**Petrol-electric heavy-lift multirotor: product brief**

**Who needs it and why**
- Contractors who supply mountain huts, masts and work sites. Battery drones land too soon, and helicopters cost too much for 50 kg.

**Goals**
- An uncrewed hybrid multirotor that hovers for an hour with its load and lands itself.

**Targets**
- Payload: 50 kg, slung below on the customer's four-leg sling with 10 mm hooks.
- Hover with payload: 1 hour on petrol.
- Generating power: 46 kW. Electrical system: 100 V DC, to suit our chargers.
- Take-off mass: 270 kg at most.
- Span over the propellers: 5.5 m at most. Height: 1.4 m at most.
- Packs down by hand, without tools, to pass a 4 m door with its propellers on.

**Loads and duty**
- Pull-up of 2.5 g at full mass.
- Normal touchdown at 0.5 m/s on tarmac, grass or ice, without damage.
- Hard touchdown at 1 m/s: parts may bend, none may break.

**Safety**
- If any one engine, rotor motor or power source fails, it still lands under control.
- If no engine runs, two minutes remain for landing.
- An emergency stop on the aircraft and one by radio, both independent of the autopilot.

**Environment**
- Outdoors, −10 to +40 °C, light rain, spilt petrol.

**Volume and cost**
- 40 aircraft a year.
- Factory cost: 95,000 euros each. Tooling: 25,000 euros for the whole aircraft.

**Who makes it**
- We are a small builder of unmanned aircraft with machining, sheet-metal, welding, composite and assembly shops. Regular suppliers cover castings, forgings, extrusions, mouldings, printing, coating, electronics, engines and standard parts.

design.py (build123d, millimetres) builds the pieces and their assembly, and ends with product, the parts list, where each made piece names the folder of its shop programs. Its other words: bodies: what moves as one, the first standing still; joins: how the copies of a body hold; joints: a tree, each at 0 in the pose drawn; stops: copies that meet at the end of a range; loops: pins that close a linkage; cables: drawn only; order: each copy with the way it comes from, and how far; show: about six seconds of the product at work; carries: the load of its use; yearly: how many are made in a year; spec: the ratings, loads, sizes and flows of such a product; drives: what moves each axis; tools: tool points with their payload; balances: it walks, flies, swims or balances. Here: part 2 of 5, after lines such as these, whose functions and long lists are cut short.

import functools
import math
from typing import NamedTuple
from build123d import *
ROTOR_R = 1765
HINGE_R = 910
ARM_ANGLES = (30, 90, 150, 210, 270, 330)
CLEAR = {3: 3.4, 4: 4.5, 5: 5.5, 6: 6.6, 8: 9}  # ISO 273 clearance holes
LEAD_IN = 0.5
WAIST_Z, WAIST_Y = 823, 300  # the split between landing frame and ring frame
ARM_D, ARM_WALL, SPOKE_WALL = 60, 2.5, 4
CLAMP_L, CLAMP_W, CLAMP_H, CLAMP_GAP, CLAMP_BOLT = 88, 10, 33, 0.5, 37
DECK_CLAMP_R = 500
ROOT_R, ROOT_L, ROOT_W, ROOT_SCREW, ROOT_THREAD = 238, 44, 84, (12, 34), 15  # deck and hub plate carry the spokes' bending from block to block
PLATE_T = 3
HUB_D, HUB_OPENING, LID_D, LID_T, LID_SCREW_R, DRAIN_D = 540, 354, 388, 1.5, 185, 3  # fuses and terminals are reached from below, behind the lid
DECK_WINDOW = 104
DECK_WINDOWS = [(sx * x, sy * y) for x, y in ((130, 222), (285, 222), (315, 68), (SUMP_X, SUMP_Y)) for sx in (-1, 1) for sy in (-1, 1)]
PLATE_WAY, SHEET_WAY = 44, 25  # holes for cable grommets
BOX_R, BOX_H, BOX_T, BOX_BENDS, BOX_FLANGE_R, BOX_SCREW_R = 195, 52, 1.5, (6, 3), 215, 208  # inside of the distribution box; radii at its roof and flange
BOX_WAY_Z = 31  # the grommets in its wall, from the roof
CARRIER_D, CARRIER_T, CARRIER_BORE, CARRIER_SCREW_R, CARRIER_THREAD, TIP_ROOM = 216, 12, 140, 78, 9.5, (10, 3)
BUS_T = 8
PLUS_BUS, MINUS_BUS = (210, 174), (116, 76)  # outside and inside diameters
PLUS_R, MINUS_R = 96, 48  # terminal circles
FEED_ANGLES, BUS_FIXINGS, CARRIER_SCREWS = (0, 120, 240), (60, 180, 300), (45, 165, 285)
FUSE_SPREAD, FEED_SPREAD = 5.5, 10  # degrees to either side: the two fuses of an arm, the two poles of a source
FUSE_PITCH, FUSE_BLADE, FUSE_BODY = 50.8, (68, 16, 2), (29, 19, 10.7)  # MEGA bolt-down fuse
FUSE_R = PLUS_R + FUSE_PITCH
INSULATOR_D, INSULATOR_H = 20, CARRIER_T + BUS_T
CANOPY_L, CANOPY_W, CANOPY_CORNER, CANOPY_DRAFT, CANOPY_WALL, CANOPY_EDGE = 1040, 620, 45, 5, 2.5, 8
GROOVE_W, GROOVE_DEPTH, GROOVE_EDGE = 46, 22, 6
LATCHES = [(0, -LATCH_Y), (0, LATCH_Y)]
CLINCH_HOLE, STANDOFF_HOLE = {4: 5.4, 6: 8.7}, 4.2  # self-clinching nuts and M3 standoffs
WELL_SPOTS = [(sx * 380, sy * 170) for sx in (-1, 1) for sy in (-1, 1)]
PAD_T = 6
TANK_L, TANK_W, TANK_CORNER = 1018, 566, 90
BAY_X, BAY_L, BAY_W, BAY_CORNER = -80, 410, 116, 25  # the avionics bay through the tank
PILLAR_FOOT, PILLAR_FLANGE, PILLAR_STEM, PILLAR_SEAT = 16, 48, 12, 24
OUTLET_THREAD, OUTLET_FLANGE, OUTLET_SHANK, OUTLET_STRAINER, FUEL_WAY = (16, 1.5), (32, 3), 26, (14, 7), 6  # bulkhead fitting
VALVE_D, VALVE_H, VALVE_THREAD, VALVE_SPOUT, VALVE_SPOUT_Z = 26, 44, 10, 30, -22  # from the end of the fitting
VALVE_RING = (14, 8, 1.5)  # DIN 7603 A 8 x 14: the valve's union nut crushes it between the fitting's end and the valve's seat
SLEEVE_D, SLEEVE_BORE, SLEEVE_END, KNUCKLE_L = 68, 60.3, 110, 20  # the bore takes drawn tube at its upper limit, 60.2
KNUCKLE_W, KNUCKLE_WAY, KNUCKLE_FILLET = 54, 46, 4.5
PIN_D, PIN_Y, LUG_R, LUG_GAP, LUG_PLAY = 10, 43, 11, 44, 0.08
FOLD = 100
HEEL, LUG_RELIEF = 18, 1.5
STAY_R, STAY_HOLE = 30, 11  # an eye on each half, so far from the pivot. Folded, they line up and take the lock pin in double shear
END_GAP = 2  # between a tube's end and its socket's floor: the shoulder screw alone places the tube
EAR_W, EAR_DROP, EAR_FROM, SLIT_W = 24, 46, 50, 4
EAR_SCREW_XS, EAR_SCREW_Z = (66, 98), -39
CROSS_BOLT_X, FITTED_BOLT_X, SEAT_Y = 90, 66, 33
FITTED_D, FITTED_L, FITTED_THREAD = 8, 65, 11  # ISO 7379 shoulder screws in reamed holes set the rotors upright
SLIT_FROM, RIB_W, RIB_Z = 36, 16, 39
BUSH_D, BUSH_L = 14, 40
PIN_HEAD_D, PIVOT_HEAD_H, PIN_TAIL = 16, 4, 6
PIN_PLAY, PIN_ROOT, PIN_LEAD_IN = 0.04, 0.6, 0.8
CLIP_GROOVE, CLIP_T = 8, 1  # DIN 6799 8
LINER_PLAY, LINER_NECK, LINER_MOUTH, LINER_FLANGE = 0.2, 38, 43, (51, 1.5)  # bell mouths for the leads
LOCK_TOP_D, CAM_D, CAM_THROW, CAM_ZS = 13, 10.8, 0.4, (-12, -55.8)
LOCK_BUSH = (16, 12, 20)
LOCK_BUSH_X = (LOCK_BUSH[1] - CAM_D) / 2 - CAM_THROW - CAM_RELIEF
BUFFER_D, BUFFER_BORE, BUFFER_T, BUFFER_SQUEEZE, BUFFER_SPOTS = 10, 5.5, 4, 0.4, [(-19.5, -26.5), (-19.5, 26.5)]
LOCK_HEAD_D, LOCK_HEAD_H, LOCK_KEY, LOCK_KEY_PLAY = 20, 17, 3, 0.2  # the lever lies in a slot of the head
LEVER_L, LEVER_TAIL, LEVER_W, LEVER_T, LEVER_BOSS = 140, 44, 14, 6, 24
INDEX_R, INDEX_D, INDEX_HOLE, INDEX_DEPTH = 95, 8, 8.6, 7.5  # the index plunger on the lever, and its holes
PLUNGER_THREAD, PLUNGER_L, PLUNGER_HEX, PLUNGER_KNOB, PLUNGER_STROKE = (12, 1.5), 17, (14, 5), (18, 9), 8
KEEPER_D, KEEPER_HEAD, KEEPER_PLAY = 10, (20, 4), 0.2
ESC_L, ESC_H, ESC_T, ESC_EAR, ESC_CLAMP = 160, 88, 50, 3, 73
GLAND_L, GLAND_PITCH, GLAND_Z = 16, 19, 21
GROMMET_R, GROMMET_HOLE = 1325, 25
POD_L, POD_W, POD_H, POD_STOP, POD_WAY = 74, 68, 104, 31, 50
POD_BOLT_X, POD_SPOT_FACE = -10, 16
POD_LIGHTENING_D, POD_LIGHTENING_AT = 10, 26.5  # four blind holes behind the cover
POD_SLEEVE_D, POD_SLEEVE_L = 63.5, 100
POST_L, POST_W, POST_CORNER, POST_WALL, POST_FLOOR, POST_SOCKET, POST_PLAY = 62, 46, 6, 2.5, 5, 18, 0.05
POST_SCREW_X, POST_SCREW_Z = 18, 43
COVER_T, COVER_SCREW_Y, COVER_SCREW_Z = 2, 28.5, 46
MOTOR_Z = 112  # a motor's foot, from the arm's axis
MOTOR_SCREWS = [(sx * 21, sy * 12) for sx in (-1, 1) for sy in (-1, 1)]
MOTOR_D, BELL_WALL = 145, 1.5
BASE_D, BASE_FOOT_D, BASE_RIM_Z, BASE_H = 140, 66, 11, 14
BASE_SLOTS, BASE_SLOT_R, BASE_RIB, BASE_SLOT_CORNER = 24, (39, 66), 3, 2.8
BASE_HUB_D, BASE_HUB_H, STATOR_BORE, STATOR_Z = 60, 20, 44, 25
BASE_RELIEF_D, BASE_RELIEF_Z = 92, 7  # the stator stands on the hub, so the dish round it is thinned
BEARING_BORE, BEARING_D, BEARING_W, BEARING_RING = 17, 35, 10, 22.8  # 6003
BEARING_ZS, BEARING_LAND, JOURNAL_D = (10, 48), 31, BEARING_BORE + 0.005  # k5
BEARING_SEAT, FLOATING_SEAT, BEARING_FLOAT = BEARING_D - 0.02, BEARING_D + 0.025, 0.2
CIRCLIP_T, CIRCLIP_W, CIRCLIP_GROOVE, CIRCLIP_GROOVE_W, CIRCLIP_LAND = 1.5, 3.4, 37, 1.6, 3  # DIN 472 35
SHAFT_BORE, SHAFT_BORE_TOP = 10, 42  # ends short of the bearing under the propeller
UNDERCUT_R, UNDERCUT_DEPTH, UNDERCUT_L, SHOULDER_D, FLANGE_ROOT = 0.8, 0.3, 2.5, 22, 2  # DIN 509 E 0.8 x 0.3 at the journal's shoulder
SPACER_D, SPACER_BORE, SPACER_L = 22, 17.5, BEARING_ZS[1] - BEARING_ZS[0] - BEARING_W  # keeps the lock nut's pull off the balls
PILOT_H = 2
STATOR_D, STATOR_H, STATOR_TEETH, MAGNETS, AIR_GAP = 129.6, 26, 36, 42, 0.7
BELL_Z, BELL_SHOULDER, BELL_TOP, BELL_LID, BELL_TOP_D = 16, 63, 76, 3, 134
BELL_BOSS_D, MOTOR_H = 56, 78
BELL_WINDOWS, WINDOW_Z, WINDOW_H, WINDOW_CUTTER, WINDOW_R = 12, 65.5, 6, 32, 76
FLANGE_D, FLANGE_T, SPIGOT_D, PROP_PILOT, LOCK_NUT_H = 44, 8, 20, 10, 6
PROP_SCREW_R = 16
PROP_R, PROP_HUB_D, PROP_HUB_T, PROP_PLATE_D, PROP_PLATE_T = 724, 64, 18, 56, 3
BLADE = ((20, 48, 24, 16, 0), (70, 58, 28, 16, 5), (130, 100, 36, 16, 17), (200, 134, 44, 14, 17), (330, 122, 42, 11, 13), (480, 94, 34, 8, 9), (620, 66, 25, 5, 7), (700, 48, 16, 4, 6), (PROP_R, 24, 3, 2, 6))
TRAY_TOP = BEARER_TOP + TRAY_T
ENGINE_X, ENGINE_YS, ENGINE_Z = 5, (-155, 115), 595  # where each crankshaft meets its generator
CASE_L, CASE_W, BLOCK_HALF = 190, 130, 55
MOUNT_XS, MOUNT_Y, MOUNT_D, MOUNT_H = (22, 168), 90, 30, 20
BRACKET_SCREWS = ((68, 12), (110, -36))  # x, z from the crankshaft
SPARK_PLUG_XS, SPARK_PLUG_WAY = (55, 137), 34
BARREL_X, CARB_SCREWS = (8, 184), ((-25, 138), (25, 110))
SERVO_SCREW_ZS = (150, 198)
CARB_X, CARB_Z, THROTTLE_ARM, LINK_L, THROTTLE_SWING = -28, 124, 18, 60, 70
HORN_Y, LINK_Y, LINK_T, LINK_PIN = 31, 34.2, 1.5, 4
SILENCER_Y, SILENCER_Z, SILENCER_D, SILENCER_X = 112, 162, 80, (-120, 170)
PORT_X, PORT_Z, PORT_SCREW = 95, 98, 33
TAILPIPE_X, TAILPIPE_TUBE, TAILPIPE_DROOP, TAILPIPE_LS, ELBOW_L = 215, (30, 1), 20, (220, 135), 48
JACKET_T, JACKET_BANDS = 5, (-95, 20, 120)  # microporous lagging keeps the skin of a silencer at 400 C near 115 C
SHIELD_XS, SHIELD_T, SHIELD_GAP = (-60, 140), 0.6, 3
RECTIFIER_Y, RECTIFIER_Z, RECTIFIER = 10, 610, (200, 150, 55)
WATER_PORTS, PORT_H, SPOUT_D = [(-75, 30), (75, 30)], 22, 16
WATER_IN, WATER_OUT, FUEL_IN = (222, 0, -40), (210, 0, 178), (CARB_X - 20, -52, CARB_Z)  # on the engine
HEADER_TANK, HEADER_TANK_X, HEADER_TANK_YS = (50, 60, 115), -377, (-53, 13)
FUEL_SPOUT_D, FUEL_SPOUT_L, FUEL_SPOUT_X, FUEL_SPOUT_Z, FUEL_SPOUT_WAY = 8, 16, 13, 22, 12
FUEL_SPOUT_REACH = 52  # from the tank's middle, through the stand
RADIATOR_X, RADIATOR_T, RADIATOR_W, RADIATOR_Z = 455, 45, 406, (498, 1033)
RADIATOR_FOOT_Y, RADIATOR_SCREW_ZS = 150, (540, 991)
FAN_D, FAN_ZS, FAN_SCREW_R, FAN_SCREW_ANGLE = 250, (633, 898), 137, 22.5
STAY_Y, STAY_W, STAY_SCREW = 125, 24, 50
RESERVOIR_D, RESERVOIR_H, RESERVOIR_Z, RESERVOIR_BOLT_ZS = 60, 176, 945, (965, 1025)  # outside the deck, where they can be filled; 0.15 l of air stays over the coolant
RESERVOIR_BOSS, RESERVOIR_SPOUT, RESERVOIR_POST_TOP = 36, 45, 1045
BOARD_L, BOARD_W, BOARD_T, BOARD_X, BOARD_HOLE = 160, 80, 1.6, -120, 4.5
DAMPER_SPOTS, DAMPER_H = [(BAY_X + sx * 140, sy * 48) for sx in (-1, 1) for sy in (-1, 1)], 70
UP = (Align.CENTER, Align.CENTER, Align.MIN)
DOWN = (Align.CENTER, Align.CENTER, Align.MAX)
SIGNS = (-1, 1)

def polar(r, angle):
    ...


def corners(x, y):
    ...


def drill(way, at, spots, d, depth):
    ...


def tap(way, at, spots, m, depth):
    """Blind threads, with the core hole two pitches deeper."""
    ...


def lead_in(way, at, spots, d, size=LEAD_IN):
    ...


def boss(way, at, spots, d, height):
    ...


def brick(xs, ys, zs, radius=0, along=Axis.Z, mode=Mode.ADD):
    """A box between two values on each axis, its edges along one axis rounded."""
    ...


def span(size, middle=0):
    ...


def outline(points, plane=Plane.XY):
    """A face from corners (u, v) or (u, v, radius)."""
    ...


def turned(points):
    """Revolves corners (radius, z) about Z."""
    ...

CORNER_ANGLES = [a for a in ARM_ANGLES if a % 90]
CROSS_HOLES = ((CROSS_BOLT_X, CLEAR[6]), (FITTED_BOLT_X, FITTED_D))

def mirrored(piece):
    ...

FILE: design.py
def make_fuel_valve():
    """Origin where the fitting ends in its union nut. The body is turned to face its hose before the nut is tightened."""
    r, bottom, seat = VALVE_D / 2, VALVE_THREAD - VALVE_H, -VALVE_RING[2]
    with BuildPart() as valve:
        turned([(0, seat - 3), (r - 4, seat - 3), (r - 4, seat - 5), (r, seat - 5), (r, bottom, 2), (0, bottom)])
        with BuildSketch(Plane.XY.offset(seat - 3)):
            RegularPolygon(11, 6, major_radius=False)
        extrude(amount=VALVE_THREAD - seat + 3)
        boss("-X", 0, [(0, VALVE_SPOUT_Z)], FUEL_SPOUT_D, VALVE_SPOUT)
        drill("+Z", VALVE_THREAD, [(0, 0)], OUTLET_THREAD[0], VALVE_THREAD - seat)
        drill("+Z", seat, [(0, 0)], FUEL_WAY, seat - VALVE_SPOUT_Z)
        drill("-X", -VALVE_SPOUT, [(0, VALVE_SPOUT_Z)], FUEL_WAY - 1, VALVE_SPOUT)
    return valve.part


HEADER_TANK_TOP = HEADER_TANK[2] + FUEL_SPOUT_L


def make_header_tank():
    """The tail sump feeds it low down. On top, the nose sump feeds the front spout, and the rear one draws from the bottom."""
    length, width, height = HEADER_TANK
    with BuildPart() as tank:
        brick(span(length), span(width), (0, height), 10)
        fillet(tank.faces().sort_by(Axis.Z)[-1].edges(), 4)
        boss("+Z", height, [(side * FUEL_SPOUT_X, 0) for side in SIGNS], FUEL_SPOUT_D, FUEL_SPOUT_L)
        boss("+X", 0, [(0, FUEL_SPOUT_Z)], FUEL_SPOUT_D, FUEL_SPOUT_REACH)
        boss("-X", 0, [(0, FUEL_SPOUT_Z)], 14, length / 2 + 6)  # drain plug
        tapped_holes(SMALL_UNIT_TAPPED)
    return tank.part


# ---------------------------------------------------------------- hub
def round_the_hub(spots, angles):
    return [tuple(Vector(spot).rotate(Axis.Z, a))[:2] for a in angles for spot in spots]


CLAMP_BOLTS = round_the_hub([(DECK_CLAMP_R, side * CLAMP_BOLT) for side in SIGNS], CORNER_ANGLES)
ROOT_SCREWS = round_the_hub([(ROOT_R + x, y) for x, y in corners(*ROOT_SCREW)], ARM_ANGLES)
BOARD_HOLES = [(k * (BOARD_L / 2 - BOARD_HOLE), side * (BOARD_W / 2 - BOARD_HOLE)) for k in (-1, 0, 1) for side in SIGNS]
FUSE_ANGLES = [a + side * FUSE_SPREAD for a in ARM_ANGLES for side in SIGNS]
FEED_WAY_ANGLES = [a + side * FEED_SPREAD for a in FEED_ANGLES for side in SIGNS]
PLUS_TERMINALS = [(polar(PLUS_R, a), 6) for a in FUSE_ANGLES] + [(polar(PLUS_R, a + FEED_SPREAD), 8) for a in FEED_ANGLES]  # spot, thread
MINUS_TERMINALS = [(polar(MINUS_R, a), 6) for a in ARM_ANGLES] + [(polar(MINUS_R, a), 8) for a in FEED_ANGLES]
PLUS_FIXINGS, MINUS_FIXINGS = ([polar(r, a) for a in BUS_FIXINGS] for r in (PLUS_R, MINUS_R))
FUSE_POSTS = [polar(FUSE_R, a) for a in FUSE_ANGLES]
FEED_FUSE_ANGLES = [a + FEED_SPREAD for a in FEED_ANGLES[1:]]  # of the two generators
FEED_POSTS = [polar(FUSE_R, a) for a in FEED_FUSE_ANGLES]
CARRIER_SPOTS = [polar(CARRIER_SCREW_R, a) for a in CARRIER_SCREWS]
BOX_SCREWS, LID_SCREWS = ([polar(r, a + 30) for a in ARM_ANGLES] for r in (BOX_SCREW_R, LID_SCREW_R))
INSULATOR_TAPPED = {m: [("-Z", 0, [(0, 0)], 6, 8), ("+Z", INSULATOR_H, [(0, 0)], m, depth)] for m, depth in ((6, 8), (8, 9))}


def make_tube_clamp():
    """One of a pair, round a tube along X."""
    with BuildPart() as clamp:
        brick(span(CLAMP_W), span(CLAMP_L), (CLAMP_GAP, CLAMP_H))
        drill("+X", CLAMP_W / 2, [(0, 0)], ARM_D, CLAMP_W)
        drill("+Z", CLAMP_H, [(0, side * CLAMP_BOLT) for side in SIGNS], CLEAR[5], CLAMP_H)
    return clamp.part


def make_hub_plate():
    with BuildPart() as plate:
        Cylinder(HUB_D / 2, PLATE_T, align=UP)
        for spots, d in (([(0, 0)], HUB_OPENING), (ROOT_SCREWS, CLEAR[8]), (LID_SCREWS, CLINCH_HOLE[4])):
            drill("+Z", PLATE_T, spots, d, PLATE_T)
        drill("+Z", PLATE_T, BOX_SCREWS, 4, PLATE_T)  # tapped M4
    return plate.part


def make_distribution_box():
    """Lies on its roof, with the origin on the inside. Fitted, it is open downward and sheds rain and petrol."""
    (roof, foot), r, t = BOX_BENDS, BOX_R, BOX_T
    with BuildPart() as box:
        turned([(0, 0), (r, 0, roof), (r, BOX_H, foot + t), (BOX_FLANGE_R, BOX_H), (BOX_FLANGE_R, BOX_H - t), (r + t, BOX_H - t, foot), (r + t, -t, roof + t), (0, -t)])
        with Locations(*[Plane((*polar(r, a), BOX_WAY_Z), z_dir=(*polar(1, a), 0)) for a in FUSE_ANGLES + FEED_WAY_ANGLES]):
            Cylinder(GROMMET_HOLE / 2, 4 * t, mode=Mode.SUBTRACT)
        drill("+Z", 0, FUSE_POSTS + MINUS_FIXINGS + FEED_POSTS, CLEAR[6], t)
        drill("+Z", 0, CARRIER_SPOTS, CLEAR[4], t)
        drill("+Z", BOX_H, BOX_SCREWS, CLEAR[4], t)
    return box.part


def make_box_lid():
    with BuildPart() as lid:
        Cylinder(LID_D / 2, LID_T, align=UP)
        drill("+Z", LID_T, LID_SCREWS, CLEAR[4], LID_T)
        drill("+Z", LID_T, [(0, 0)], DRAIN_D, LID_T)
    return lid.part


def make_deck():
    room = 2 * CANOPY_WALL + 8
    with BuildPart() as deck:
        brick(span(CANOPY_L - room), span(CANOPY_W - room), (0, PLATE_T), CANOPY_CORNER - room / 2)
        for spots, d in (
            (DECK_WINDOWS, DECK_WINDOW),
            (ROOT_SCREWS, CLEAR[8]),
            (CLAMP_BOLTS, CLEAR[5]),
            (WELL_SPOTS, CLEAR[6]),
            (DAMPER_SPOTS, CLEAR[4]),
            ([(0, 0)], PLATE_WAY),
            (LATCHES, CLINCH_HOLE[4]),
            ([(BOARD_X + x, y) for x, y in BOARD_HOLES], STANDOFF_HOLE),
        ):
            drill("+Z", PLATE_T, spots, d, PLATE_T)
    return deck.part


def make_tank_pad():
    with BuildPart() as pad:
        brick(span(TANK_L - 60), span(TANK_W + 24), (0, PAD_T), TANK_CORNER / 2)
        brick(span(BAY_L + 10, BAY_X), span(BAY_W + 10), (0, PAD_T), BAY_CORNER, mode=Mode.SUBTRACT)
        drill("+Z", PAD_T, DECK_WINDOWS, DECK_WINDOW, PAD_T)
        drill("+Z", PAD_T, ROOT_SCREWS + CLAMP_BOLTS + WELL_SPOTS, PILLAR_FOOT + 2, PAD_T)
        drill("+Z", PAD_T, LATCHES, GROOVE_W + 20, PAD_T)
    return pad.part


def make_busbar_carrier():
    with BuildPart() as carrier:
        Cylinder(CARRIER_D / 2, CARRIER_T, align=UP)
        drill("+Z", CARRIER_T, [(0, 0)], CARRIER_BORE, CARRIER_T)
        drill("+Z", CARRIER_T, [spot for spot, m in PLUS_TERMINALS], *TIP_ROOM)  # room for the terminal screws' tips
        tap("+Z", CARRIER_T, PLUS_FIXINGS, 4, CARRIER_THREAD)
        drill("+Z", CARRIER_T, CARRIER_SPOTS, 4, CARRIER_T)  # tapped M4
    return carrier.part


def busbar(diameters, terminals, fixings, screw_m):
    with BuildPart() as bar:
        Cylinder(diameters[0] / 2, BUS_T, align=UP)
        drill("+Z", BUS_T, [(0, 0)], diameters[1], BUS_T)
        for spot, m in terminals:
            drill("+Z", BUS_T, [spot], m, BUS_T)  # tapped
        drill("+Z", BUS_T, fixings, CLEAR[screw_m], BUS_T)
    return bar.part


def make_plus_busbar():
    return busbar(PLUS_BUS, PLUS_TERMINALS, PLUS_FIXINGS, 4)


def make_minus_busbar():
    return busbar(MINUS_BUS, MINUS_TERMINALS, MINUS_FIXINGS, 6)


def bolted_fuse(m):
    """Bridges from the plus busbar, at its origin, to an insulator."""
    (length, width, t), middle = FUSE_BLADE, FUSE_PITCH / 2
    with BuildPart() as fuse:
        brick(span(length, middle), span(width), (0, t), 4)
        brick(span(FUSE_BODY[0], middle), span(FUSE_BODY[1]), span(FUSE_BODY[2], t / 2), 1.5, Axis.X)
        drill("+Z", t, [(0, 0), (FUSE_PITCH, 0)], CLEAR[m], t)
    return fuse.part


def standoff_insulator(m):
    with BuildPart() as insulator:
        Cylinder(INSULATOR_D / 2, INSULATOR_H, align=UP)
        tapped_holes(INSULATOR_TAPPED[m])
    return insulator.part


def cable_lug(m, width, t, end, height):
    """As crimped, its barrel toward +X."""
    with BuildPart() as lug:
        brick((-width / 2, width), span(width), (0, t), width / 2 - 1)
        brick((0.7 * width, end), span(width), (0, height), height / 2 - 0.5, Axis.X)
        drill("+Z", t, [(0, 0)], m + 0.4, t)
    return lug.part


def sheet_grommet(hole, t, wall):
    """As it sits in a sheet that lies on z = 0."""
    r, brim, lip_t = hole / 2, hole / 2 + 2, 1.5
    with BuildPart() as grommet:
        turned([(r - wall, -lip_t), (brim, -lip_t), (brim, 0), (r, 0), (r, t), (brim, t), (brim, t + lip_t), (r - wall, t + lip_t)])
    return grommet.part


# ---------------------------------------------------------------- folding joint: origin on the arm's axis where the halves butt, X outward
HINGE_TOP = SLEEVE_D / 2
LUG_TOP = (LUG_GAP - LUG_PLAY) / 2
LEVER_Z = HINGE_TOP + LOCK_HEAD_H
KEEPER_H = LEVER_Z + LEVER_T + KEEPER_PLAY - RIB_Z


def lever_seat(pin, way):
    """With the lock pin at this spot and the lever toward way along X: its angle, and where plunger and keeper meet the arm's axis."""
    x, y = pin
    reach, lean = math.sqrt(INDEX_R ** 2 - y ** 2), abs(y) / INDEX_R
    index = x + way * reach
    return math.degrees(math.atan2(-y, way * reach)), index, index - way * (LEVER_W + KEEPER_D) / 2 / lean


def from_pivot(x, y):
    return x, PIN_Y + y


# Spread, the lever lies on the outer half. Folded, the pin drops through the stay eyes, and the lever lies on the inner half and only keeps it in.
STAY_ANGLES = {way: 90 - way * FOLD / 2 for way in SIGNS}
STAY_EYES = {way: from_pivot(*polar(STAY_R, angle)) for way, angle in STAY_ANGLES.items()}
LEVER_TURN, INDEX_X, KEEPER_X = lever_seat((0, -PIN_Y), 1)
STAY_TURN, STAY_INDEX_X, STAY_KEEPER_X = lever_seat(STAY_EYES[-1], -1)
STAY_CAM = tuple(at - throw for at, throw in zip(STAY_EYES[1], polar(CAM_THROW, STAY_TURN - FOLD)))  # where the cam then stands in the outer eye
STAY_END = STAY_EYES[1][0] + LUG_R


def sleeve(way):
    """The slit clamp for the tube, toward way along X, and the knuckle block at its root."""
    xs = (way * KNUCKLE_L, way * SLEEVE_END)
    with BuildSketch(Plane.YZ.offset(min(xs))) as profile:
        Circle(SLEEVE_D / 2)
        Rectangle(2 * SEAT_Y, 2 * SLEEVE_D, mode=Mode.INTERSECT)
        Rectangle(EAR_W, EAR_DROP, align=(Align.CENTER, Align.MAX))
        fillet([v for v in profile.vertices() if abs(abs(v.X) - EAR_W / 2) < 0.01 and v.Y > 1 - EAR_DROP], 10.5)
        add(outline([(0, 0), (RIB_W / 2 + 14, RIB_Z - 14), (RIB_W / 2, RIB_Z), (-RIB_W / 2, RIB_Z), (-RIB_W / 2 - 14, RIB_Z - 14)]))
    extrude(profile.sketch, SLEEVE_END - KNUCKLE_L)
    brick((0, way * EAR_FROM), span(SLEEVE_D), (-HINGE_TOP, -EAR_DROP), mode=Mode.SUBTRACT)
    brick((0, xs[0]), span(KNUCKLE_W), span(SLEEVE_D))


def sleeve_holes(way, index, keeper):
    end = "+X" if way > 0 else "-X"
    drill(end, way * SLEEVE_END, [(0, 0)], SLEEVE_BORE, SLEEVE_END - KNUCKLE_L)
    drill(end, way * SLEEVE_END, [(0, 0)], KNUCKLE_WAY, SLEEVE_END)
    lead_in(end, way * SLEEVE_END, [(0, 0)], SLEEVE_BORE)
    brick((way * SLIT_FROM, way * (SLEEVE_END + 5)), span(SLIT_W), (-EAR_DROP, -KNUCKLE_WAY / 2), SLIT_W / 2 - 0.01, mode=Mode.SUBTRACT)
    ears = [(way * x, EAR_SCREW_Z) for x in EAR_SCREW_XS]
    drill("+Y", EAR_W, ears, CLEAR[5], EAR_W)
    drill("+Y", 0, ears, 5, EAR_W)  # tapped M5
    drill("+Y", EAR_W, ears, 10, EAR_W / 2)
    for x, d in CROSS_HOLES:
        drill("+Y", SEAT_Y, [(way * x, 0)], d, 2 * SEAT_Y)
    drill("+Z", RIB_Z, [(index, 0)], INDEX_HOLE, INDEX_DEPTH)
    drill("+Z", RIB_Z, [(keeper, 0)], 5, RIB_Z)  # tapped M5


def lugs(way, heel):
    """Both lugs and the stay eye seen from above, with the web that ties them to the knuckle block."""
    eye, foot = STAY_EYES[way], STAY_EYES[way][1] - LUG_R
    flank = Vector(polar(LUG_R, STAY_ANGLES[way] + way * 90))
    with BuildSketch() as plan:
        Rectangle(KNUCKLE_L, 2 * PIN_Y, align=(Align.MIN if way > 0 else Align.MAX, Align.CENTER))
        for side in SIGNS:
            with Locations((0, side * PIN_Y)):
                Circle(LUG_R)
            add(outline([(0, side * PIN_Y), (0, side * (PIN_Y + LUG_R)), (way * 4, side * (PIN_Y + LUG_R), 8), (way * KNUCKLE_L, side * PIN_Y)]))
        fillet([v for v in plan.vertices() if abs(v.X) < 0.01 and abs(abs(v.Y) - PIN_Y + LUG_R) < 0.01], KNUCKLE_FILLET)
        with Locations(eye):
            Circle(LUG_R)
        add(outline([(0, PIN_Y), (way * KNUCKLE_L, PIN_Y), (way * KNUCKLE_L, foot), (eye[0], foot), eye, tuple(flank + eye)[:2], from_pivot(flank.X, flank.Y)]))
        if heel:  # drawn where it meets the folded half, then turned about the pivot
            reach = PIN_Y - KNUCKLE_W / 2
            with Locations(Location((0, PIN_Y), FOLD)):
                add(outline([(0, 0), polar(LUG_R, -115), (8, -reach), (HEEL, -reach, 2), (HEEL, 8 - reach, 4), polar(LUG_R, 32)]))
            fillet([v for v in plan.vertices() if -LUG_R < v.X < 0 and PIN_Y + LUG_R < v.Y < eye[1]], KNUCKLE_FILLET)
    return plan.sketch


def make_inner_hinge_half():
    gap, lock_holes = LUG_GAP / 2 + LUG_PLAY / 2, [(0, -PIN_Y), STAY_EYES[-1]]
    with BuildPart() as half:
        sleeve(-1)
        extrude(lugs(-1, heel=True), HINGE_TOP, both=True)
        brick((0, KNUCKLE_L), span(4 * PIN_Y), span(2 * gap), mode=Mode.SUBTRACT)
        for side in SIGNS:
            brick((-KNUCKLE_L, 0), (side * (KNUCKLE_W / 2 - LUG_RELIEF), side * 2 * PIN_Y), span(2 * gap), KNUCKLE_FILLET, Axis.X, Mode.SUBTRACT)
        brick((-STAY_END - 1, -KNUCKLE_L), (PIN_Y, 2 * PIN_Y), span(2 * gap), mode=Mode.SUBTRACT)
        sleeve_holes(-1, STAY_INDEX_X, STAY_KEEPER_X)
        drill("+Z", HINGE_TOP, [(0, PIN_Y), *lock_holes], PIN_D, SLEEVE_D)
        drill("+Z", HINGE_TOP, lock_holes, LOCK_TOP_D, HINGE_TOP)
        for d, spots in ((PIN_D, [(0, PIN_Y)]), (LOCK_TOP_D, lock_holes)):
            lead_in("+Z", HINGE_TOP, spots, d, PIN_LEAD_IN)
    return half.part


def make_outer_hinge_half():
    with BuildPart() as half:
        sleeve(1)
        extrude(lugs(1, heel=False), LUG_TOP, both=True)
        sleeve_holes(1, INDEX_X, KEEPER_X)
        for d, spot in ((BUSH_D, (0, PIN_Y)), (LOCK_BUSH[0], (LOCK_BUSH_X, -PIN_Y)), (STAY_HOLE, STAY_CAM)):
            drill("+Z", LUG_TOP, [spot], d, LUG_GAP)
            lead_in("+Z", LUG_TOP, [spot], d)
        drill("-X", 0, BUFFER_SPOTS, BUFFER_D, BUFFER_T - BUFFER_SQUEEZE)
    return half.part


def make_lock_bush():
    outside, bore, length = LOCK_BUSH
    r = outside / 2 + 0.015  # s6
    with BuildPart() as bush:
        turned([(bore / 2, 0), (r - LEAD_IN, 0), (r, LEAD_IN), (r, length), (bore / 2, length)])
    return bush.part


def make_buffer():
    return ring_of(BUFFER_D + 0.1, BUFFER_BORE, BUFFER_T)


def make_knuckle_liner():
    """Goes in from the tube's seat; origin under its flange. Its mouth stays just behind the butting face."""
    r, neck, end, (brim, t) = (KNUCKLE_WAY - LINER_PLAY) / 2, LINER_NECK / 2, KNUCKLE_L - LEAD_IN, LINER_FLANGE
    with BuildPart() as liner:
        turned([(neck, -t, 3), (brim / 2, -t), (brim / 2, 0), (r, 0), (r, end), (LINER_MOUTH / 2, end, 1), (neck, end / 2, 40)])
    return liner.part


def make_hinge_bush():
    with BuildPart() as bush:
        Cylinder(BUSH_D / 2 + 0.02, BUSH_L)  # s7
        Cylinder(PIN_D / 2, BUSH_L, mode=Mode.SUBTRACT)
    return bush.part


def make_pivot_pin():
    """Origin under the head."""
    r, head, groove, tip = (PIN_D - PIN_PLAY) / 2, PIN_HEAD_D / 2, -SLEEVE_D - 0.2, -SLEEVE_D - PIN_TAIL
    with BuildPart() as pin:
        turned([(0, tip), (r - 1, tip), (r, tip + 1), (r, groove - CLIP_T - 0.05), (CLIP_GROOVE / 2, groove - CLIP_T - 0.05), (CLIP_GROOVE / 2, groove), (r, groove), (r, 0, PIN_ROOT), (head, 0), (head, PIVOT_HEAD_H - LEAD_IN), (head - LEAD_IN, PIVOT_HEAD_H), (0, PIVOT_HEAD_H)])
    return pin.part


def make_lock_pin():
    """Origin under the head, X along the lever. Its long nose draws the lugs into line."""
    r, neck, head, tip, top = (PIN_D - PIN_PLAY) / 2, (LOCK_TOP_D - PIN_PLAY) / 2, LOCK_HEAD_D / 2, -SLEEVE_D - PIN_TAIL, LOCK_HEAD_H + LOCK_KEY
    with BuildPart() as pin:
        turned([(0, tip), (r - 1.5, tip), (r, tip + PIN_TAIL - 1), (r, CAM_ZS[0]), (neck - LEAD_IN, CAM_ZS[0]), (neck, CAM_ZS[0] + LEAD_IN), (neck, 0, PIN_ROOT), (head, 0), (head, top - LEAD_IN), (head - LEAD_IN, top), (0, top)])
        boss("-Z", CAM_ZS[0], [(-CAM_THROW, 0)], CAM_D, CAM_ZS[0] - CAM_ZS[1])
        brick(span(2 * LOCK_HEAD_D), span(LEVER_W + LOCK_KEY_PLAY), (LOCK_HEAD_H, top), mode=Mode.SUBTRACT)
        tap("+Z", LOCK_HEAD_H, [(0, 0)], 5, 8)
    return pin.part


def make_lock_lever():
    """With its tail it is a T-grip over the pin."""
    with BuildPart() as lever:
        with BuildSketch():
            with Locations(((LEVER_L - LEVER_TAIL) / 2, 0)):
                RectangleRounded(LEVER_L + LEVER_TAIL, LEVER_W, 6)
            with Locations((INDEX_R, 0)):
                Circle(LEVER_BOSS / 2)
            fillet([v for v in vertices() if abs(abs(v.Y) - LEVER_W / 2) < 0.01 and abs(v.X - INDEX_R) < LEVER_BOSS], 6)
        extrude(amount=LEVER_T)
        drill("+Z", LEVER_T, [(0, 0)], CLEAR[5], LEVER_T)
        drill("+Z", LEVER_T, [(INDEX_R, 0)], PLUNGER_THREAD[0], LEVER_T)  # tapped M12 x 1.5
    return lever.part


def make_plunger_body():
    """Origin under its hexagon."""
    flats, height = PLUNGER_HEX
    with BuildPart() as body:
        with BuildSketch():
            RegularPolygon(flats / 2, 6, major_radius=False)
        extrude(amount=height)
        Cylinder(PLUNGER_THREAD[0] / 2, PLUNGER_L, align=DOWN)
        drill("+Z", height, [(0, 0)], INDEX_D + 0.05, height + PLUNGER_L)
    return body.part


def make_plunger_pin():
    r, tip, seat, (knob, height) = INDEX_D / 2, -PLUNGER_L - PLUNGER_STROKE, PLUNGER_HEX[1], PLUNGER_KNOB
    with BuildPart() as pin:
        turned([(0, tip), (r - LEAD_IN, tip), (r, tip + LEAD_IN), (r, seat), (r + 2, seat), (r + 2, seat + height / 2), (knob / 2, seat + height / 2 + 1), (knob / 2, seat + height, 2), (0, seat + height)])
    return pin.part


def make_keeper():
    """A post that the lever swings against. Its head then keeps the lever, and so the pin, from rising."""
    bore, stem, (brim, t) = CLEAR[5] / 2, KEEPER_D / 2, KEEPER_HEAD
    with BuildPart() as keeper:
        turned([(bore, 0), (stem, 0), (stem, KEEPER_H, 0.4), (brim / 2 - 1, KEEPER_H), (brim / 2, KEEPER_H + 1), (brim / 2, KEEPER_H + t), (bore, KEEPER_H + t)])
    return keeper.part


# ---------------------------------------------------------------- arm and pod
ARM_FROM = HINGE_R + KNUCKLE_L + END_GAP
ARM_L = ROTOR_R + POD_STOP - END_GAP - ARM_FROM
ARM_HOLES = [(HINGE_R + x, d) for x, d in CROSS_HOLES] + [(GROMMET_R, GROMMET_HOLE), (ROTOR_R + POD_BOLT_X, FITTED_D)]
POST_END = POD_H / 2 - POST_SOCKET
COVER_SCREWS = corners(COVER_SCREW_Y, COVER_SCREW_Z)
POST_SCREWS = corners(POST_SCREW_X, POST_SCREW_Z)
POD_LIGHTENING = corners(POD_LIGHTENING_AT, POD_LIGHTENING_AT)


def make_arm_tube():
    with BuildPart() as tube:
        boss("+X", 0, [(0, 0)], ARM_D, ARM_L)
        drill("-X", 0, [(0, 0)], ARM_D - 2 * ARM_WALL, ARM_L)
        for r, d in ARM_HOLES:
            drill("+Y", ARM_D / 2, [(r - ARM_FROM, 0)], d, ARM_D)
    return tube.part


def make_pod_sleeve():
    return ring_of(POD_SLEEVE_D, SLEEVE_BORE, POD_SLEEVE_L)


def curved_grommet(d, wall):
    """As it sits in the wall of a tube along X; origin on the tube's axis."""
    with BuildPart() as grommet:
        for across, inside in ((GROMMET_HOLE + 4, d / 2), (GROMMET_HOLE, d / 2 - wall - 1)):
            boss("+Y", 0, [(0, 0)], across, d)
            with Locations(Plane.YZ):
                Cylinder(d / 2 + 1.5, d, mode=Mode.INTERSECT)
                Cylinder(inside, d, mode=Mode.SUBTRACT)
        drill("+Y", d, [(0, 0)], GROMMET_HOLE - 3, d)
    return grommet.part


def make_motor_controller():
    """Lies on z = 0, X along the arm."""
    body, lid, fins = ESC_CLAMP - 7, ESC_T - 12, 42
    with BuildPart() as esc:
        brick(span(ESC_L), span(ESC_H), (0, ESC_EAR), 5)
        extrude(outline([(-body, 0), (body, 0), (body, lid + 3), (fins + 4, ESC_T), (fins, ESC_T), (fins, lid), (-fins, lid), (-fins, ESC_T), (-fins - 4, ESC_T), (-body, lid + 3)], Plane.XZ), ESC_H / 2, both=True)
        brick(span(ESC_L), span(58), (0, lid), 4, Axis.X)
        with Locations((0, 0, lid)), GridLocations(6, 1, 13, 1):
            Box(2.5, ESC_H - 6, ESC_T - lid, align=UP)
        for way, end in (("-X", -1), ("+X", 1)):
            boss(way, end * ESC_L / 2, [(y, lid / 2 + z) for y, z in corners(24, 14.5)], 4.5, 1.5)  # screws of the end covers
            boss(way, end * ESC_L / 2, [(k * GLAND_PITCH, GLAND_Z) for k in (-1, 0, 1)], 15, 6)
            boss(way, end * ESC_L / 2, [(k * GLAND_PITCH, GLAND_Z) for k in (-1, 0, 1)], 12, GLAND_L)
        drill("+Z", ESC_EAR, corners(ESC_CLAMP, CLAMP_BOLT), CLEAR[5], ESC_EAR)
    return esc.part


def make_pod_block():
    """Both sockets are slit, so that their cross screws clamp the posts."""
    socket_l, socket_w = POST_L + 2 * POST_PLAY, POST_W + 2 * POST_PLAY
    with BuildPart() as block:
        brick(span(POD_L), span(POD_W), span(POD_H), 2, Axis.X)
        drill("-X", -POD_L / 2, [(0, 0)], SLEEVE_BORE, POD_L / 2 + POD_STOP)
        drill("-X", -POD_L / 2, [(0, 0)], POD_WAY, POD_L)
        lead_in("-X", -POD_L / 2, [(0, 0)], SLEEVE_BORE)
        for side in SIGNS:
            brick(span(socket_l), span(socket_w), (side * POST_END, side * POD_H), POST_CORNER - LEAD_IN, mode=Mode.SUBTRACT)
            brick(span(POD_L), span(SLIT_W), (side * POST_END, side * POD_H), mode=Mode.SUBTRACT)
        drill("+Y", POD_W / 2, POST_SCREWS, CLEAR[5], POD_W / 2)
        drill("-Y", -POD_W / 2, POST_SCREWS, 5, POD_W / 2)  # tapped M5
        drill("+Y", POD_W / 2, [(POD_BOLT_X, 0)], FITTED_D, POD_W)
        for sign, side in zip("-+", SIGNS):
            drill(sign + "Y", side * POD_W / 2, [(POD_BOLT_X, 0)], POD_SPOT_FACE, POD_W / 2 - SEAT_Y)
        tap("+X", POD_L / 2, COVER_SCREWS, 3, 7)
        drill("+X", POD_L / 2, POD_LIGHTENING, POD_LIGHTENING_D, POD_L / 2 + POD_STOP)
    return block.part


def make_pod_cover():
    with BuildPart() as cover:
        brick(span(POD_W), span(POD_H), (0, COVER_T), 2)
        drill("+Z", COVER_T, COVER_SCREWS, CLEAR[3], COVER_T)
    return cover.part


def make_motor_post():
    """A cup whose floor carries the motor; origin at the motor's foot."""
    length = MOTOR_Z - POST_END
    with BuildPart() as cup:
        brick(span(POST_L), span(POST_W), (-length, 0), POST_CORNER)
        brick(span(POST_L - 2 * POST_WALL), span(POST_W - 2 * POST_WALL), (-length, -POST_FLOOR), 8.5, mode=Mode.SUBTRACT)
        boss("+Z", 0, [(0, 0)], FLOATING_SEAT - 0.08, PILOT_H)
        drill("+Z", 0, MOTOR_SCREWS, CLEAR[6], POST_FLOOR)
        drill("+Y", POST_W / 2, [(side * POST_SCREW_X, POST_SCREW_Z - MOTOR_Z) for side in SIGNS], CLEAR[5], POST_W)
    return cup.part


# ---------------------------------------------------------------- motor: origin at its foot, Z toward the propeller
BEARING_TOP = BEARING_ZS[1] + BEARING_W

BASE_TOP = BEARING_TOP + CIRCLIP_GROOVE_W + CIRCLIP_LAND
LID_Z = BELL_TOP - BELL_LID
MAGNET_Z = (STATOR_Z - 1, STATOR_Z + STATOR_H + 1)
PROP_SCREWS = [polar(PROP_SCREW_R, a) for a in range(45, 360, 90)]
BASE_OUTSIDE = [(BASE_FOOT_D / 2, 0), (BASE_D / 2, BASE_RIM_Z), (BASE_D / 2, BASE_H), (BASE_HUB_D / 2, BASE_H), (BASE_HUB_D / 2, BASE_HUB_H), (STATOR_BORE / 2, BASE_HUB_H), (STATOR_BORE / 2, BASE_TOP - 1), (STATOR_BORE / 2 - 1, BASE_TOP)]
BELL_OUTSIDE = [(MOTOR_D / 2, BELL_Z), (MOTOR_D / 2, BELL_SHOULDER), (MOTOR_D / 2 - BELL_WALL, BELL_SHOULDER + BELL_WALL), (BELL_TOP_D / 2, BELL_TOP), (BELL_BOSS_D / 2 + 2, BELL_TOP), (BELL_BOSS_D / 2, MOTOR_H)]
BELL_INSIDE = [(BELL_TOP_D / 2 - 3, LID_Z), (MOTOR_D / 2 - 3, BELL_SHOULDER - 2), (MOTOR_D / 2 - 3, MAGNET_Z[1]), (MOTOR_D / 2 - BELL_WALL, MAGNET_Z[1]), (MOTOR_D / 2 - BELL_WALL, BELL_Z + LEAD_IN), (MOTOR_D / 2 - BELL_WALL + LEAD_IN, BELL_Z)]
LAND_Z = BEARING_ZS[0] + BEARING_W + BEARING_FLOAT
FIXED_BORE = [(BEARING_SEAT / 2 + LEAD_IN, BASE_TOP), (BEARING_SEAT / 2, BASE_TOP - LEAD_IN), (BEARING_SEAT / 2, BEARING_ZS[1]), (BEARING_LAND / 2, BEARING_ZS[1])]
FLOATING_BORE = [(FLOATING_SEAT / 2 + LEAD_IN, 0), (FLOATING_SEAT / 2, LEAD_IN), (FLOATING_SEAT / 2, LAND_Z), (BEARING_LAND / 2, LAND_Z)]
SHAFT_END = BEARING_ZS[0] - LOCK_NUT_H - 1
SHAFT_TIP = MOTOR_H + PROP_HUB_T - 4
SHAFT_RELIEF = (BEARING_ZS[0] - 0.5, BEARING_ZS[0] + 1.5, BEARING_BORE - 1.6)  # from, to, diameter


def base_slot():
    """One cooling slot of the base, about X."""
    half = math.radians(180 / BASE_SLOTS)
    widths = [r * math.tan(half) - BASE_RIB / 2 / math.cos(half) for r in BASE_SLOT_R]
    return outline([(r, side * w, BASE_SLOT_CORNER) for side in SIGNS for r, w in list(zip(BASE_SLOT_R, widths))[::-side]])


def make_motor_base():
    with BuildPart() as base:
        turned(BASE_OUTSIDE + FIXED_BORE + FLOATING_BORE[::-1])
        with Locations((0, 0, BASE_RELIEF_Z)):
            add(ring_of(BASE_RELIEF_D, BASE_HUB_D, BASE_H), mode=Mode.SUBTRACT)
        drill("-Z", BEARING_TOP, [(0, 0)], CIRCLIP_GROOVE, CIRCLIP_GROOVE_W)
        extrude([place * base_slot() for place in PolarLocations(0, BASE_SLOTS).local_locations], BASE_H, mode=Mode.SUBTRACT)
        tap("-Z", 0, MOTOR_SCREWS, 6, 13)
    return base.part


def make_motor_bell():
    with BuildPart() as bell:
        turned(BELL_OUTSIDE + [(SPIGOT_D / 2, MOTOR_H), (SPIGOT_D / 2, LID_Z + 0.6 * LEAD_IN), (SPIGOT_D / 2 + LEAD_IN, LID_Z)] + BELL_INSIDE)
        drill("+Z", WINDOW_Z + WINDOW_H, [polar(WINDOW_R, 360 * k / BELL_WINDOWS) for k in range(BELL_WINDOWS)], WINDOW_CUTTER, WINDOW_H)
        drill("+Z", MOTOR_H, PROP_SCREWS, CLEAR[6], MOTOR_H - LID_Z)
    return bell.part


def make_motor_shaft():
    r, (low, high, neck), spigot, pilot = BEARING_BORE / 2, SHAFT_RELIEF, SPIGOT_D / 2 + 0.02, PROP_PILOT / 2 - 0.03
    journal = [(0, SHAFT_END), (r - 0.8, SHAFT_END), (r, SHAFT_END + 0.8), (r, low), (neck / 2, low), (neck / 2, high), (JOURNAL_D / 2, high), (JOURNAL_D / 2, BEARING_TOP - UNDERCUT_L)]
    journal += [(r - UNDERCUT_DEPTH, BEARING_TOP - UNDERCUT_L + 1.1), (r - UNDERCUT_DEPTH, BEARING_TOP, UNDERCUT_R), (SHOULDER_D / 2, BEARING_TOP), (SHOULDER_D / 2, LID_Z - FLANGE_T, FLANGE_ROOT)]
    nose = [(spigot, LID_Z), (spigot, MOTOR_H - 1), (spigot - LEAD_IN, MOTOR_H - LEAD_IN), (pilot, MOTOR_H - LEAD_IN), (pilot, SHAFT_TIP - 1), (pilot - 1, SHAFT_TIP), (0, SHAFT_TIP)]
    with BuildPart() as shaft:
        turned(journal + [(FLANGE_D / 2, LID_Z - FLANGE_T), (FLANGE_D / 2, LID_Z)] + nose)
        drill("+Z", LID_Z, PROP_SCREWS, 6, FLANGE_T)  # tapped M6
        drill("-Z", SHAFT_END, [(0, 0)], SHAFT_BORE, SHAFT_BORE_TOP - SHAFT_END)
    return shaft.part


def make_stator():
    tip, yoke, top = STATOR_D / 2, 47, STATOR_Z + STATOR_H
    with BuildPart() as stator:
        turned([(STATOR_BORE / 2 + 0.03, BASE_HUB_H), (STATOR_BORE / 2 + 4, BASE_HUB_H), (STATOR_BORE / 2 + 4, top), (STATOR_BORE / 2 + 0.03, top)])
        turned([(yoke - 5, STATOR_Z), (yoke, STATOR_Z), (yoke, top), (yoke - 5, top)])
        with Locations((0, 0, STATOR_Z + STATOR_H / 2)):
            with PolarLocations(34, 6):
                Box(19, 5, 16)
            with PolarLocations((yoke + tip - 3.5) / 2, STATOR_TEETH):
                Box(tip - yoke - 1.5, 7, STATOR_H + 10)  # coils
            with PolarLocations(tip - 1.6, STATOR_TEETH):
                Box(2.8, 9.4, STATOR_H)  # pole shoes
    return stator.part


def make_magnet_ring():
    outside, face = MOTOR_D / 2 - BELL_WALL - 0.04, STATOR_D / 2 + AIR_GAP
    with BuildPart() as ring:
        turned([(face + 3, MAGNET_Z[0]), (outside, MAGNET_Z[0]), (outside, MAGNET_Z[1]), (face + 3, MAGNET_Z[1])])
        with Locations((0, 0, STATOR_Z + STATOR_H / 2)), PolarLocations(face + 1.75, MAGNETS):
            Box(3.5, 8, STATOR_H)
    return ring.part


def ring_of(outside, inside, height):
    with BuildPart() as ring:
        Cylinder(outside / 2, height, align=UP)
        Cylinder(inside / 2, height, align=UP, mode=Mode.SUBTRACT)
    return ring.part


def make_bearing_inner_ring():
    r, corner = BEARING_BORE / 2, 0.35
    with BuildPart() as ring:
        turned([(r + corner, 0), (BEARING_RING / 2, 0), (BEARING_RING / 2, BEARING_W), (r + corner, BEARING_W), (r, BEARING_W - corner), (r, corner)])
    return ring.part


def make_bearing_outer_ring():
    seal, land, r = BEARING_RING / 2 + 0.05, BEARING_D / 2 - 2.8, BEARING_D / 2
    with BuildPart() as ring:
        turned([(seal, 0.3), (land, 0.3), (land, 0), (r, 0), (r, BEARING_W), (land, BEARING_W), (land, BEARING_W - 0.3), (seal, BEARING_W - 0.3)])
    return ring.part


def make_circlip():
    """DIN 472, as it lies in its groove; open toward +X."""
    r, eyes = CIRCLIP_GROOVE / 2 - 0.02, [polar(BEARING_D / 2 - 2.6, side * 22) for side in SIGNS]
    with BuildPart() as clip:
        add(ring_of(2 * r, 2 * (r - CIRCLIP_W), CIRCLIP_T))
        extrude(outline([(0, 0), polar(2 * r, -18), polar(2 * r, 18)]), CIRCLIP_T, mode=Mode.SUBTRACT)
        boss("+Z", 0, eyes, 5.2, CIRCLIP_T)
        drill("+Z", CIRCLIP_T, eyes, 2.5, CIRCLIP_T)
    return clip.part


def make_bearing_spacer():
    return ring_of(SPACER_D, SPACER_BORE, SPACER_L)


def make_lock_nut():
    with BuildPart() as nut:
        turned([(BEARING_BORE / 2, 0), (13, 0), (13, LOCK_NUT_H - 1.5), (BEARING_RING / 2 - 0.4, LOCK_NUT_H), (BEARING_BORE / 2, LOCK_NUT_H)])
        with PolarLocations(13, 4):
            Box(4, 4, LOCK_NUT_H, align=UP, mode=Mode.SUBTRACT)
    return nut.part


def make_right_hand_propeller():
    """Turns anticlockwise, seen from above."""
    with BuildPart() as propeller:
        for r, chord, ahead, thick, twist in BLADE:
            with BuildSketch(Plane.YZ.offset(r) * Pos(0, PROP_HUB_T / 2) * Rot(0, 0, twist)):
                with Locations((ahead - chord / 2, 0)):
                    Ellipse(chord / 2, thick / 2)
        blade = loft()
        add(blade.rotate(Axis.Z, 180))
        Cylinder(PROP_HUB_D / 2, PROP_HUB_T, align=UP)
        drill("+Z", PROP_HUB_T, [(0, 0)], PROP_PILOT, PROP_HUB_T)
        drill("+Z", PROP_HUB_T, PROP_SCREWS, CLEAR[6], PROP_HUB_T)
    return propeller.part


def make_left_hand_propeller():
    return mirrored(make_right_hand_propeller())


def make_propeller_plate():
    with BuildPart() as plate:
        Cylinder(PROP_PLATE_D / 2, PROP_PLATE_T, align=UP)
        drill("+Z", PROP_PLATE_T, PROP_SCREWS, CLEAR[6], PROP_PLATE_T)
    return plate.part


# ---------------------------------------------------------------- generating sets: origin where the crankshaft meets its generator
# Tapped holes of the bought units: face, its coordinate, spots, thread, depth.
MOUNT_TOP = TRAY_TOP + MOUNT_H - ENGINE_Z
JACKET_D = SILENCER_D + 2 * JACKET_T
SHIELD_Z = SILENCER_Z + JACKET_D / 2 + SHIELD_GAP
SERVO_EAR_Y = 18
PORT_SCREWS = [(PORT_X + side * PORT_SCREW, PORT_Z) for side in SIGNS]
ENGINE_TAPPED = [("-Y", -CASE_W / 2, BRACKET_SCREWS, 8, 18), ("+Y", CASE_W / 2, BRACKET_SCREWS, 8, 18), ("-X", BARREL_X[0], CARB_SCREWS, 5, 14), ("+Y", BLOCK_HALF, PORT_SCREWS, 6, 14)]
CARB_TAPPED = [("+Y", SERVO_EAR_Y, [(CARB_X, z) for z in SERVO_SCREW_ZS], 4, 10)]
SILENCER_TAPPED = [("+Z", SHIELD_Z, [(x, SILENCER_Y) for x in SHIELD_XS], 5, 10)]
RECTIFIER_TAPPED = [("-Z", 0, corners(RECTIFIER[0] / 2 - 15, RECTIFIER[1] / 2 - 15), 5, 13)]
PUMP_TAPPED = [("-Z", 0, [(-25, 0), (25, 0)], 5, 13)]
RESERVOIR_TAPPED = [("-Y", -RESERVOIR_BOSS, [(0, z - RESERVOIR_Z) for z in RESERVOIR_BOLT_ZS], 6, 10)]
RADIATOR_MID = RADIATOR_X - RADIATOR_T / 2
STAY_SCREWS = [(y, WAIST_Z + z) for y, z in corners(STAY_Y, STAY_SCREW)]
SHROUD_SCREWS = [(RADIATOR_MID, z) for z in RADIATOR_SCREW_ZS]
RADIATOR_FEET = [(RADIATOR_MID, side * RADIATOR_FOOT_Y) for side in SIGNS]
RADIATOR_TAPPED = [("-Z", TRAY_TOP, RADIATOR_FEET, 6, 17), ("+X", RADIATOR_X, STAY_SCREWS, 5, 13), ("-Y", -RADIATOR_W / 2, SHROUD_SCREWS, 5, 13), ("+Y", RADIATOR_W / 2, SHROUD_SCREWS, 5, 13)]
FAN_SCREWS = corners(*polar(FAN_SCREW_R, FAN_SCREW_ANGLE))
FAN_TAPPED = [("-Z", 0, FAN_SCREWS, 5, 13)]
SMALL_UNIT_TAPPED = [("-Z", 0, [(0, -15), (0, 15)], 5, 13)]
DAMPER_TAPPED = [("-Z", 0, [(0, 0)], 4, 10), ("+Z", DAMPER_H, [(0, 0)], 4, 10)]
ELBOW = Plane((TAILPIPE_X, SILENCER_Y, SILENCER_Z), x_dir=(1, 0, 0), z_dir=(0, *polar(1, -TAILPIPE_DROOP)))  # Z runs out along the tailpipe
IDLE_PIN = polar(THROTTLE_ARM, 180 + THROTTLE_SWING / 2)  # x, z from the throttle's axis


def tapped_holes(sets):
    for hole_set in sets:
        drill(*hole_set)


def make_engine():
    head, (front, rear) = 165, BARREL_X
    with BuildPart() as engine:
        brick((0, CASE_L), span(CASE_W), (-72, 62), 22, Axis.X)
        brick((-18, 0), span(170), span(184), 24, Axis.X)  # generator flange
        boss("-X", -18, [(0, 0)], 178, 104)  # cowl over the generator's rotor
        fillet(engine.faces().sort_by(Axis.X)[0].edges(), 6)
        drill("+X", -20, [(0, 0)], 174, 96)
        drill("+X", -116, [(0, 0)], 60, 4)
        for z in range(-48, 49, 12):
            brick((-122, -116), span(100), span(6, z), mode=Mode.SUBTRACT)
        boss("-X", -18, [(0, 0)], 146, 70)  # generator stator
        brick(BARREL_X, span(2 * BLOCK_HALF), (60, head), 14)
        brick((front - 4, rear + 4), span(2 * BLOCK_HALF + 6), (head, head + 26), 16)
        boss("+Z", head + 26, [(x, y) for x in (20, 96, 172) for y in (-42, 42)], 13, 7)
        boss("+Z", head + 26, [(x, 0) for x in SPARK_PLUG_XS], 20, 40)  # plug caps
        boss("+X", CASE_L, [(0, 0)], 112, 18)
        boss("+X", CASE_L, [(0, 0)], 70, 44)
        with Locations(Plane.YZ.offset(CASE_L)), PolarLocations(45, 6, start_angle=0):
            Box(20, 4, 30, align=UP)  # ribs of the end cover
        for z in (-40, -10, 20):
            brick((136, CASE_L), span(CASE_W + 8), span(4, z))  # ribs of the crankcase
        brick((-11, -7), span(174), span(188), 26, Axis.X)  # the seam between generator and crankcase
        brick((front + 45, rear - 16), (-BLOCK_HALF - 3, 0), (78, head - 8), 8, Axis.Y)  # cover of the water jacket
        boss("-Y", 0, [(110, 112)], 22, BLOCK_HALF + 9)  # its drain plug
        boss("-Y", 0, [(x, z) for x in (front + 54, rear - 25) for z in (87, head - 17)], 8, BLOCK_HALF + 7)
        boss("-Y", -87, [(-80, 0)], 10, 5)  # screw of the cowl
        boss("-Z", 0, [WATER_IN[:2]], SPOUT_D, -WATER_IN[2])
        boss("+X", rear, [WATER_OUT[1:]], SPOUT_D, WATER_OUT[0] - rear)
        drill("-X", -88, [(0, 0)], 30.1, 110)
        drill("-X", front, [(0, CARB_Z)], 30, 24)
        drill("+Y", BLOCK_HALF, [(PORT_X, PORT_Z)], 32, 20)
        tapped_holes(ENGINE_TAPPED)
    return engine.part


def make_generator_rotor():
    with BuildPart() as rotor:
        boss("-X", -26, [(0, 0)], 170, 86)
        drill("+X", -26, [(0, 0)], 148, 74)
        drill("-X", -112, [polar(50, a) for a in range(0, 360, 45)], 26, 12)
        boss("+X", -118, [(0, 0)], 30, 139.9)
    return rotor.part


def make_carburettor():
    face = BARREL_X[0]
    with BuildPart() as carb:
        brick((face - 6, face), span(64), span(44, CARB_Z), 6, Axis.X)
        boss("-X", face, [(0, CARB_Z)], 36, 76)
        boss("+Y", 0, [(CARB_X, CARB_Z)], 14, HORN_Y - 0.2)
        boss("-Y", 0, [(CARB_X, CARB_Z)], 28, 20)  # diaphragm cover
        boss("-Y", 0, [(CARB_X, CARB_Z)], 12, 6 - FUEL_IN[1])  # fuel inlet: an elbow that leads the hose forward, away from the silencers
        boss("-X", CARB_X, [FUEL_IN[1:]], FUEL_SPOUT_D, CARB_X - FUEL_IN[0])
        brick(span(14, CARB_X), (-15, -10.5), (CARB_Z, SERVO_SCREW_ZS[1] + 3.5))
        for z in SERVO_SCREW_ZS:
            brick(span(14, CARB_X), (-15, SERVO_EAR_Y), span(7, z))
        drill("+X", face, [(0, CARB_Z)], 28, 76)
        drill("+Y", HORN_Y, [(CARB_X, CARB_Z)], 6.1, 15)
        drill("+X", face, CARB_SCREWS, CLEAR[5], 6)
        tapped_holes(CARB_TAPPED)
    return carb.part


def horn(spindle):
    """A lever on its spindle along Y, with a grooved pin for the link."""
    x, z = IDLE_PIN
    with BuildPart() as lever:
        with BuildSketch(Plane.XZ.offset(-HORN_Y)):
            SlotCenterPoint((x / 2, z / 2), (x, z), 9)
        extrude(amount=-3)
        boss("-Y", HORN_Y, [(0, 0)], 6, spindle)
        boss("+Y", HORN_Y, [(x, z)], LINK_PIN, LINK_Y + LINK_T + 0.2 - HORN_Y)
        boss("+Y", HORN_Y, [(x, z)], 3.2, 8)
        boss("+Y", LINK_Y + LINK_T + 0.85, [(x, z)], LINK_PIN, 39 - LINK_Y - LINK_T - 0.85)
    return lever.part


def make_throttle_lever():
    return horn(14)


def make_servo_horn():
    return horn(10)


def make_servo():
    """Origin on the output's axis."""
    ears = [(0, z - CARB_Z - LINK_L) for z in SERVO_SCREW_ZS]
    middle = sum(z for _, z in ears) / 2
    with BuildPart() as servo:
        brick(span(20), (-10, 28), span(40, middle), 2, Axis.Y)
        brick(span(18), (SERVO_EAR_Y, SERVO_EAR_Y + 2.5), span(56, middle))
        boss("+Y", 28, [(0, 0)], 13, HORN_Y - 28.2)
        drill("+Y", HORN_Y, [(0, 0)], 6.1, 10.1)
        drill("+Y", SERVO_EAR_Y + 2.5, ears, CLEAR[4], 2.5)
    return servo.part


def make_throttle_link():
    with BuildPart() as link:
        with BuildSketch():
            SlotCenterPoint((LINK_L / 2, 0), (LINK_L, 0), 10)
        extrude(amount=LINK_T)
        drill("+Z", LINK_T, [(0, 0), (LINK_L, 0)], LINK_PIN + 0.1, LINK_T)
    return link.part
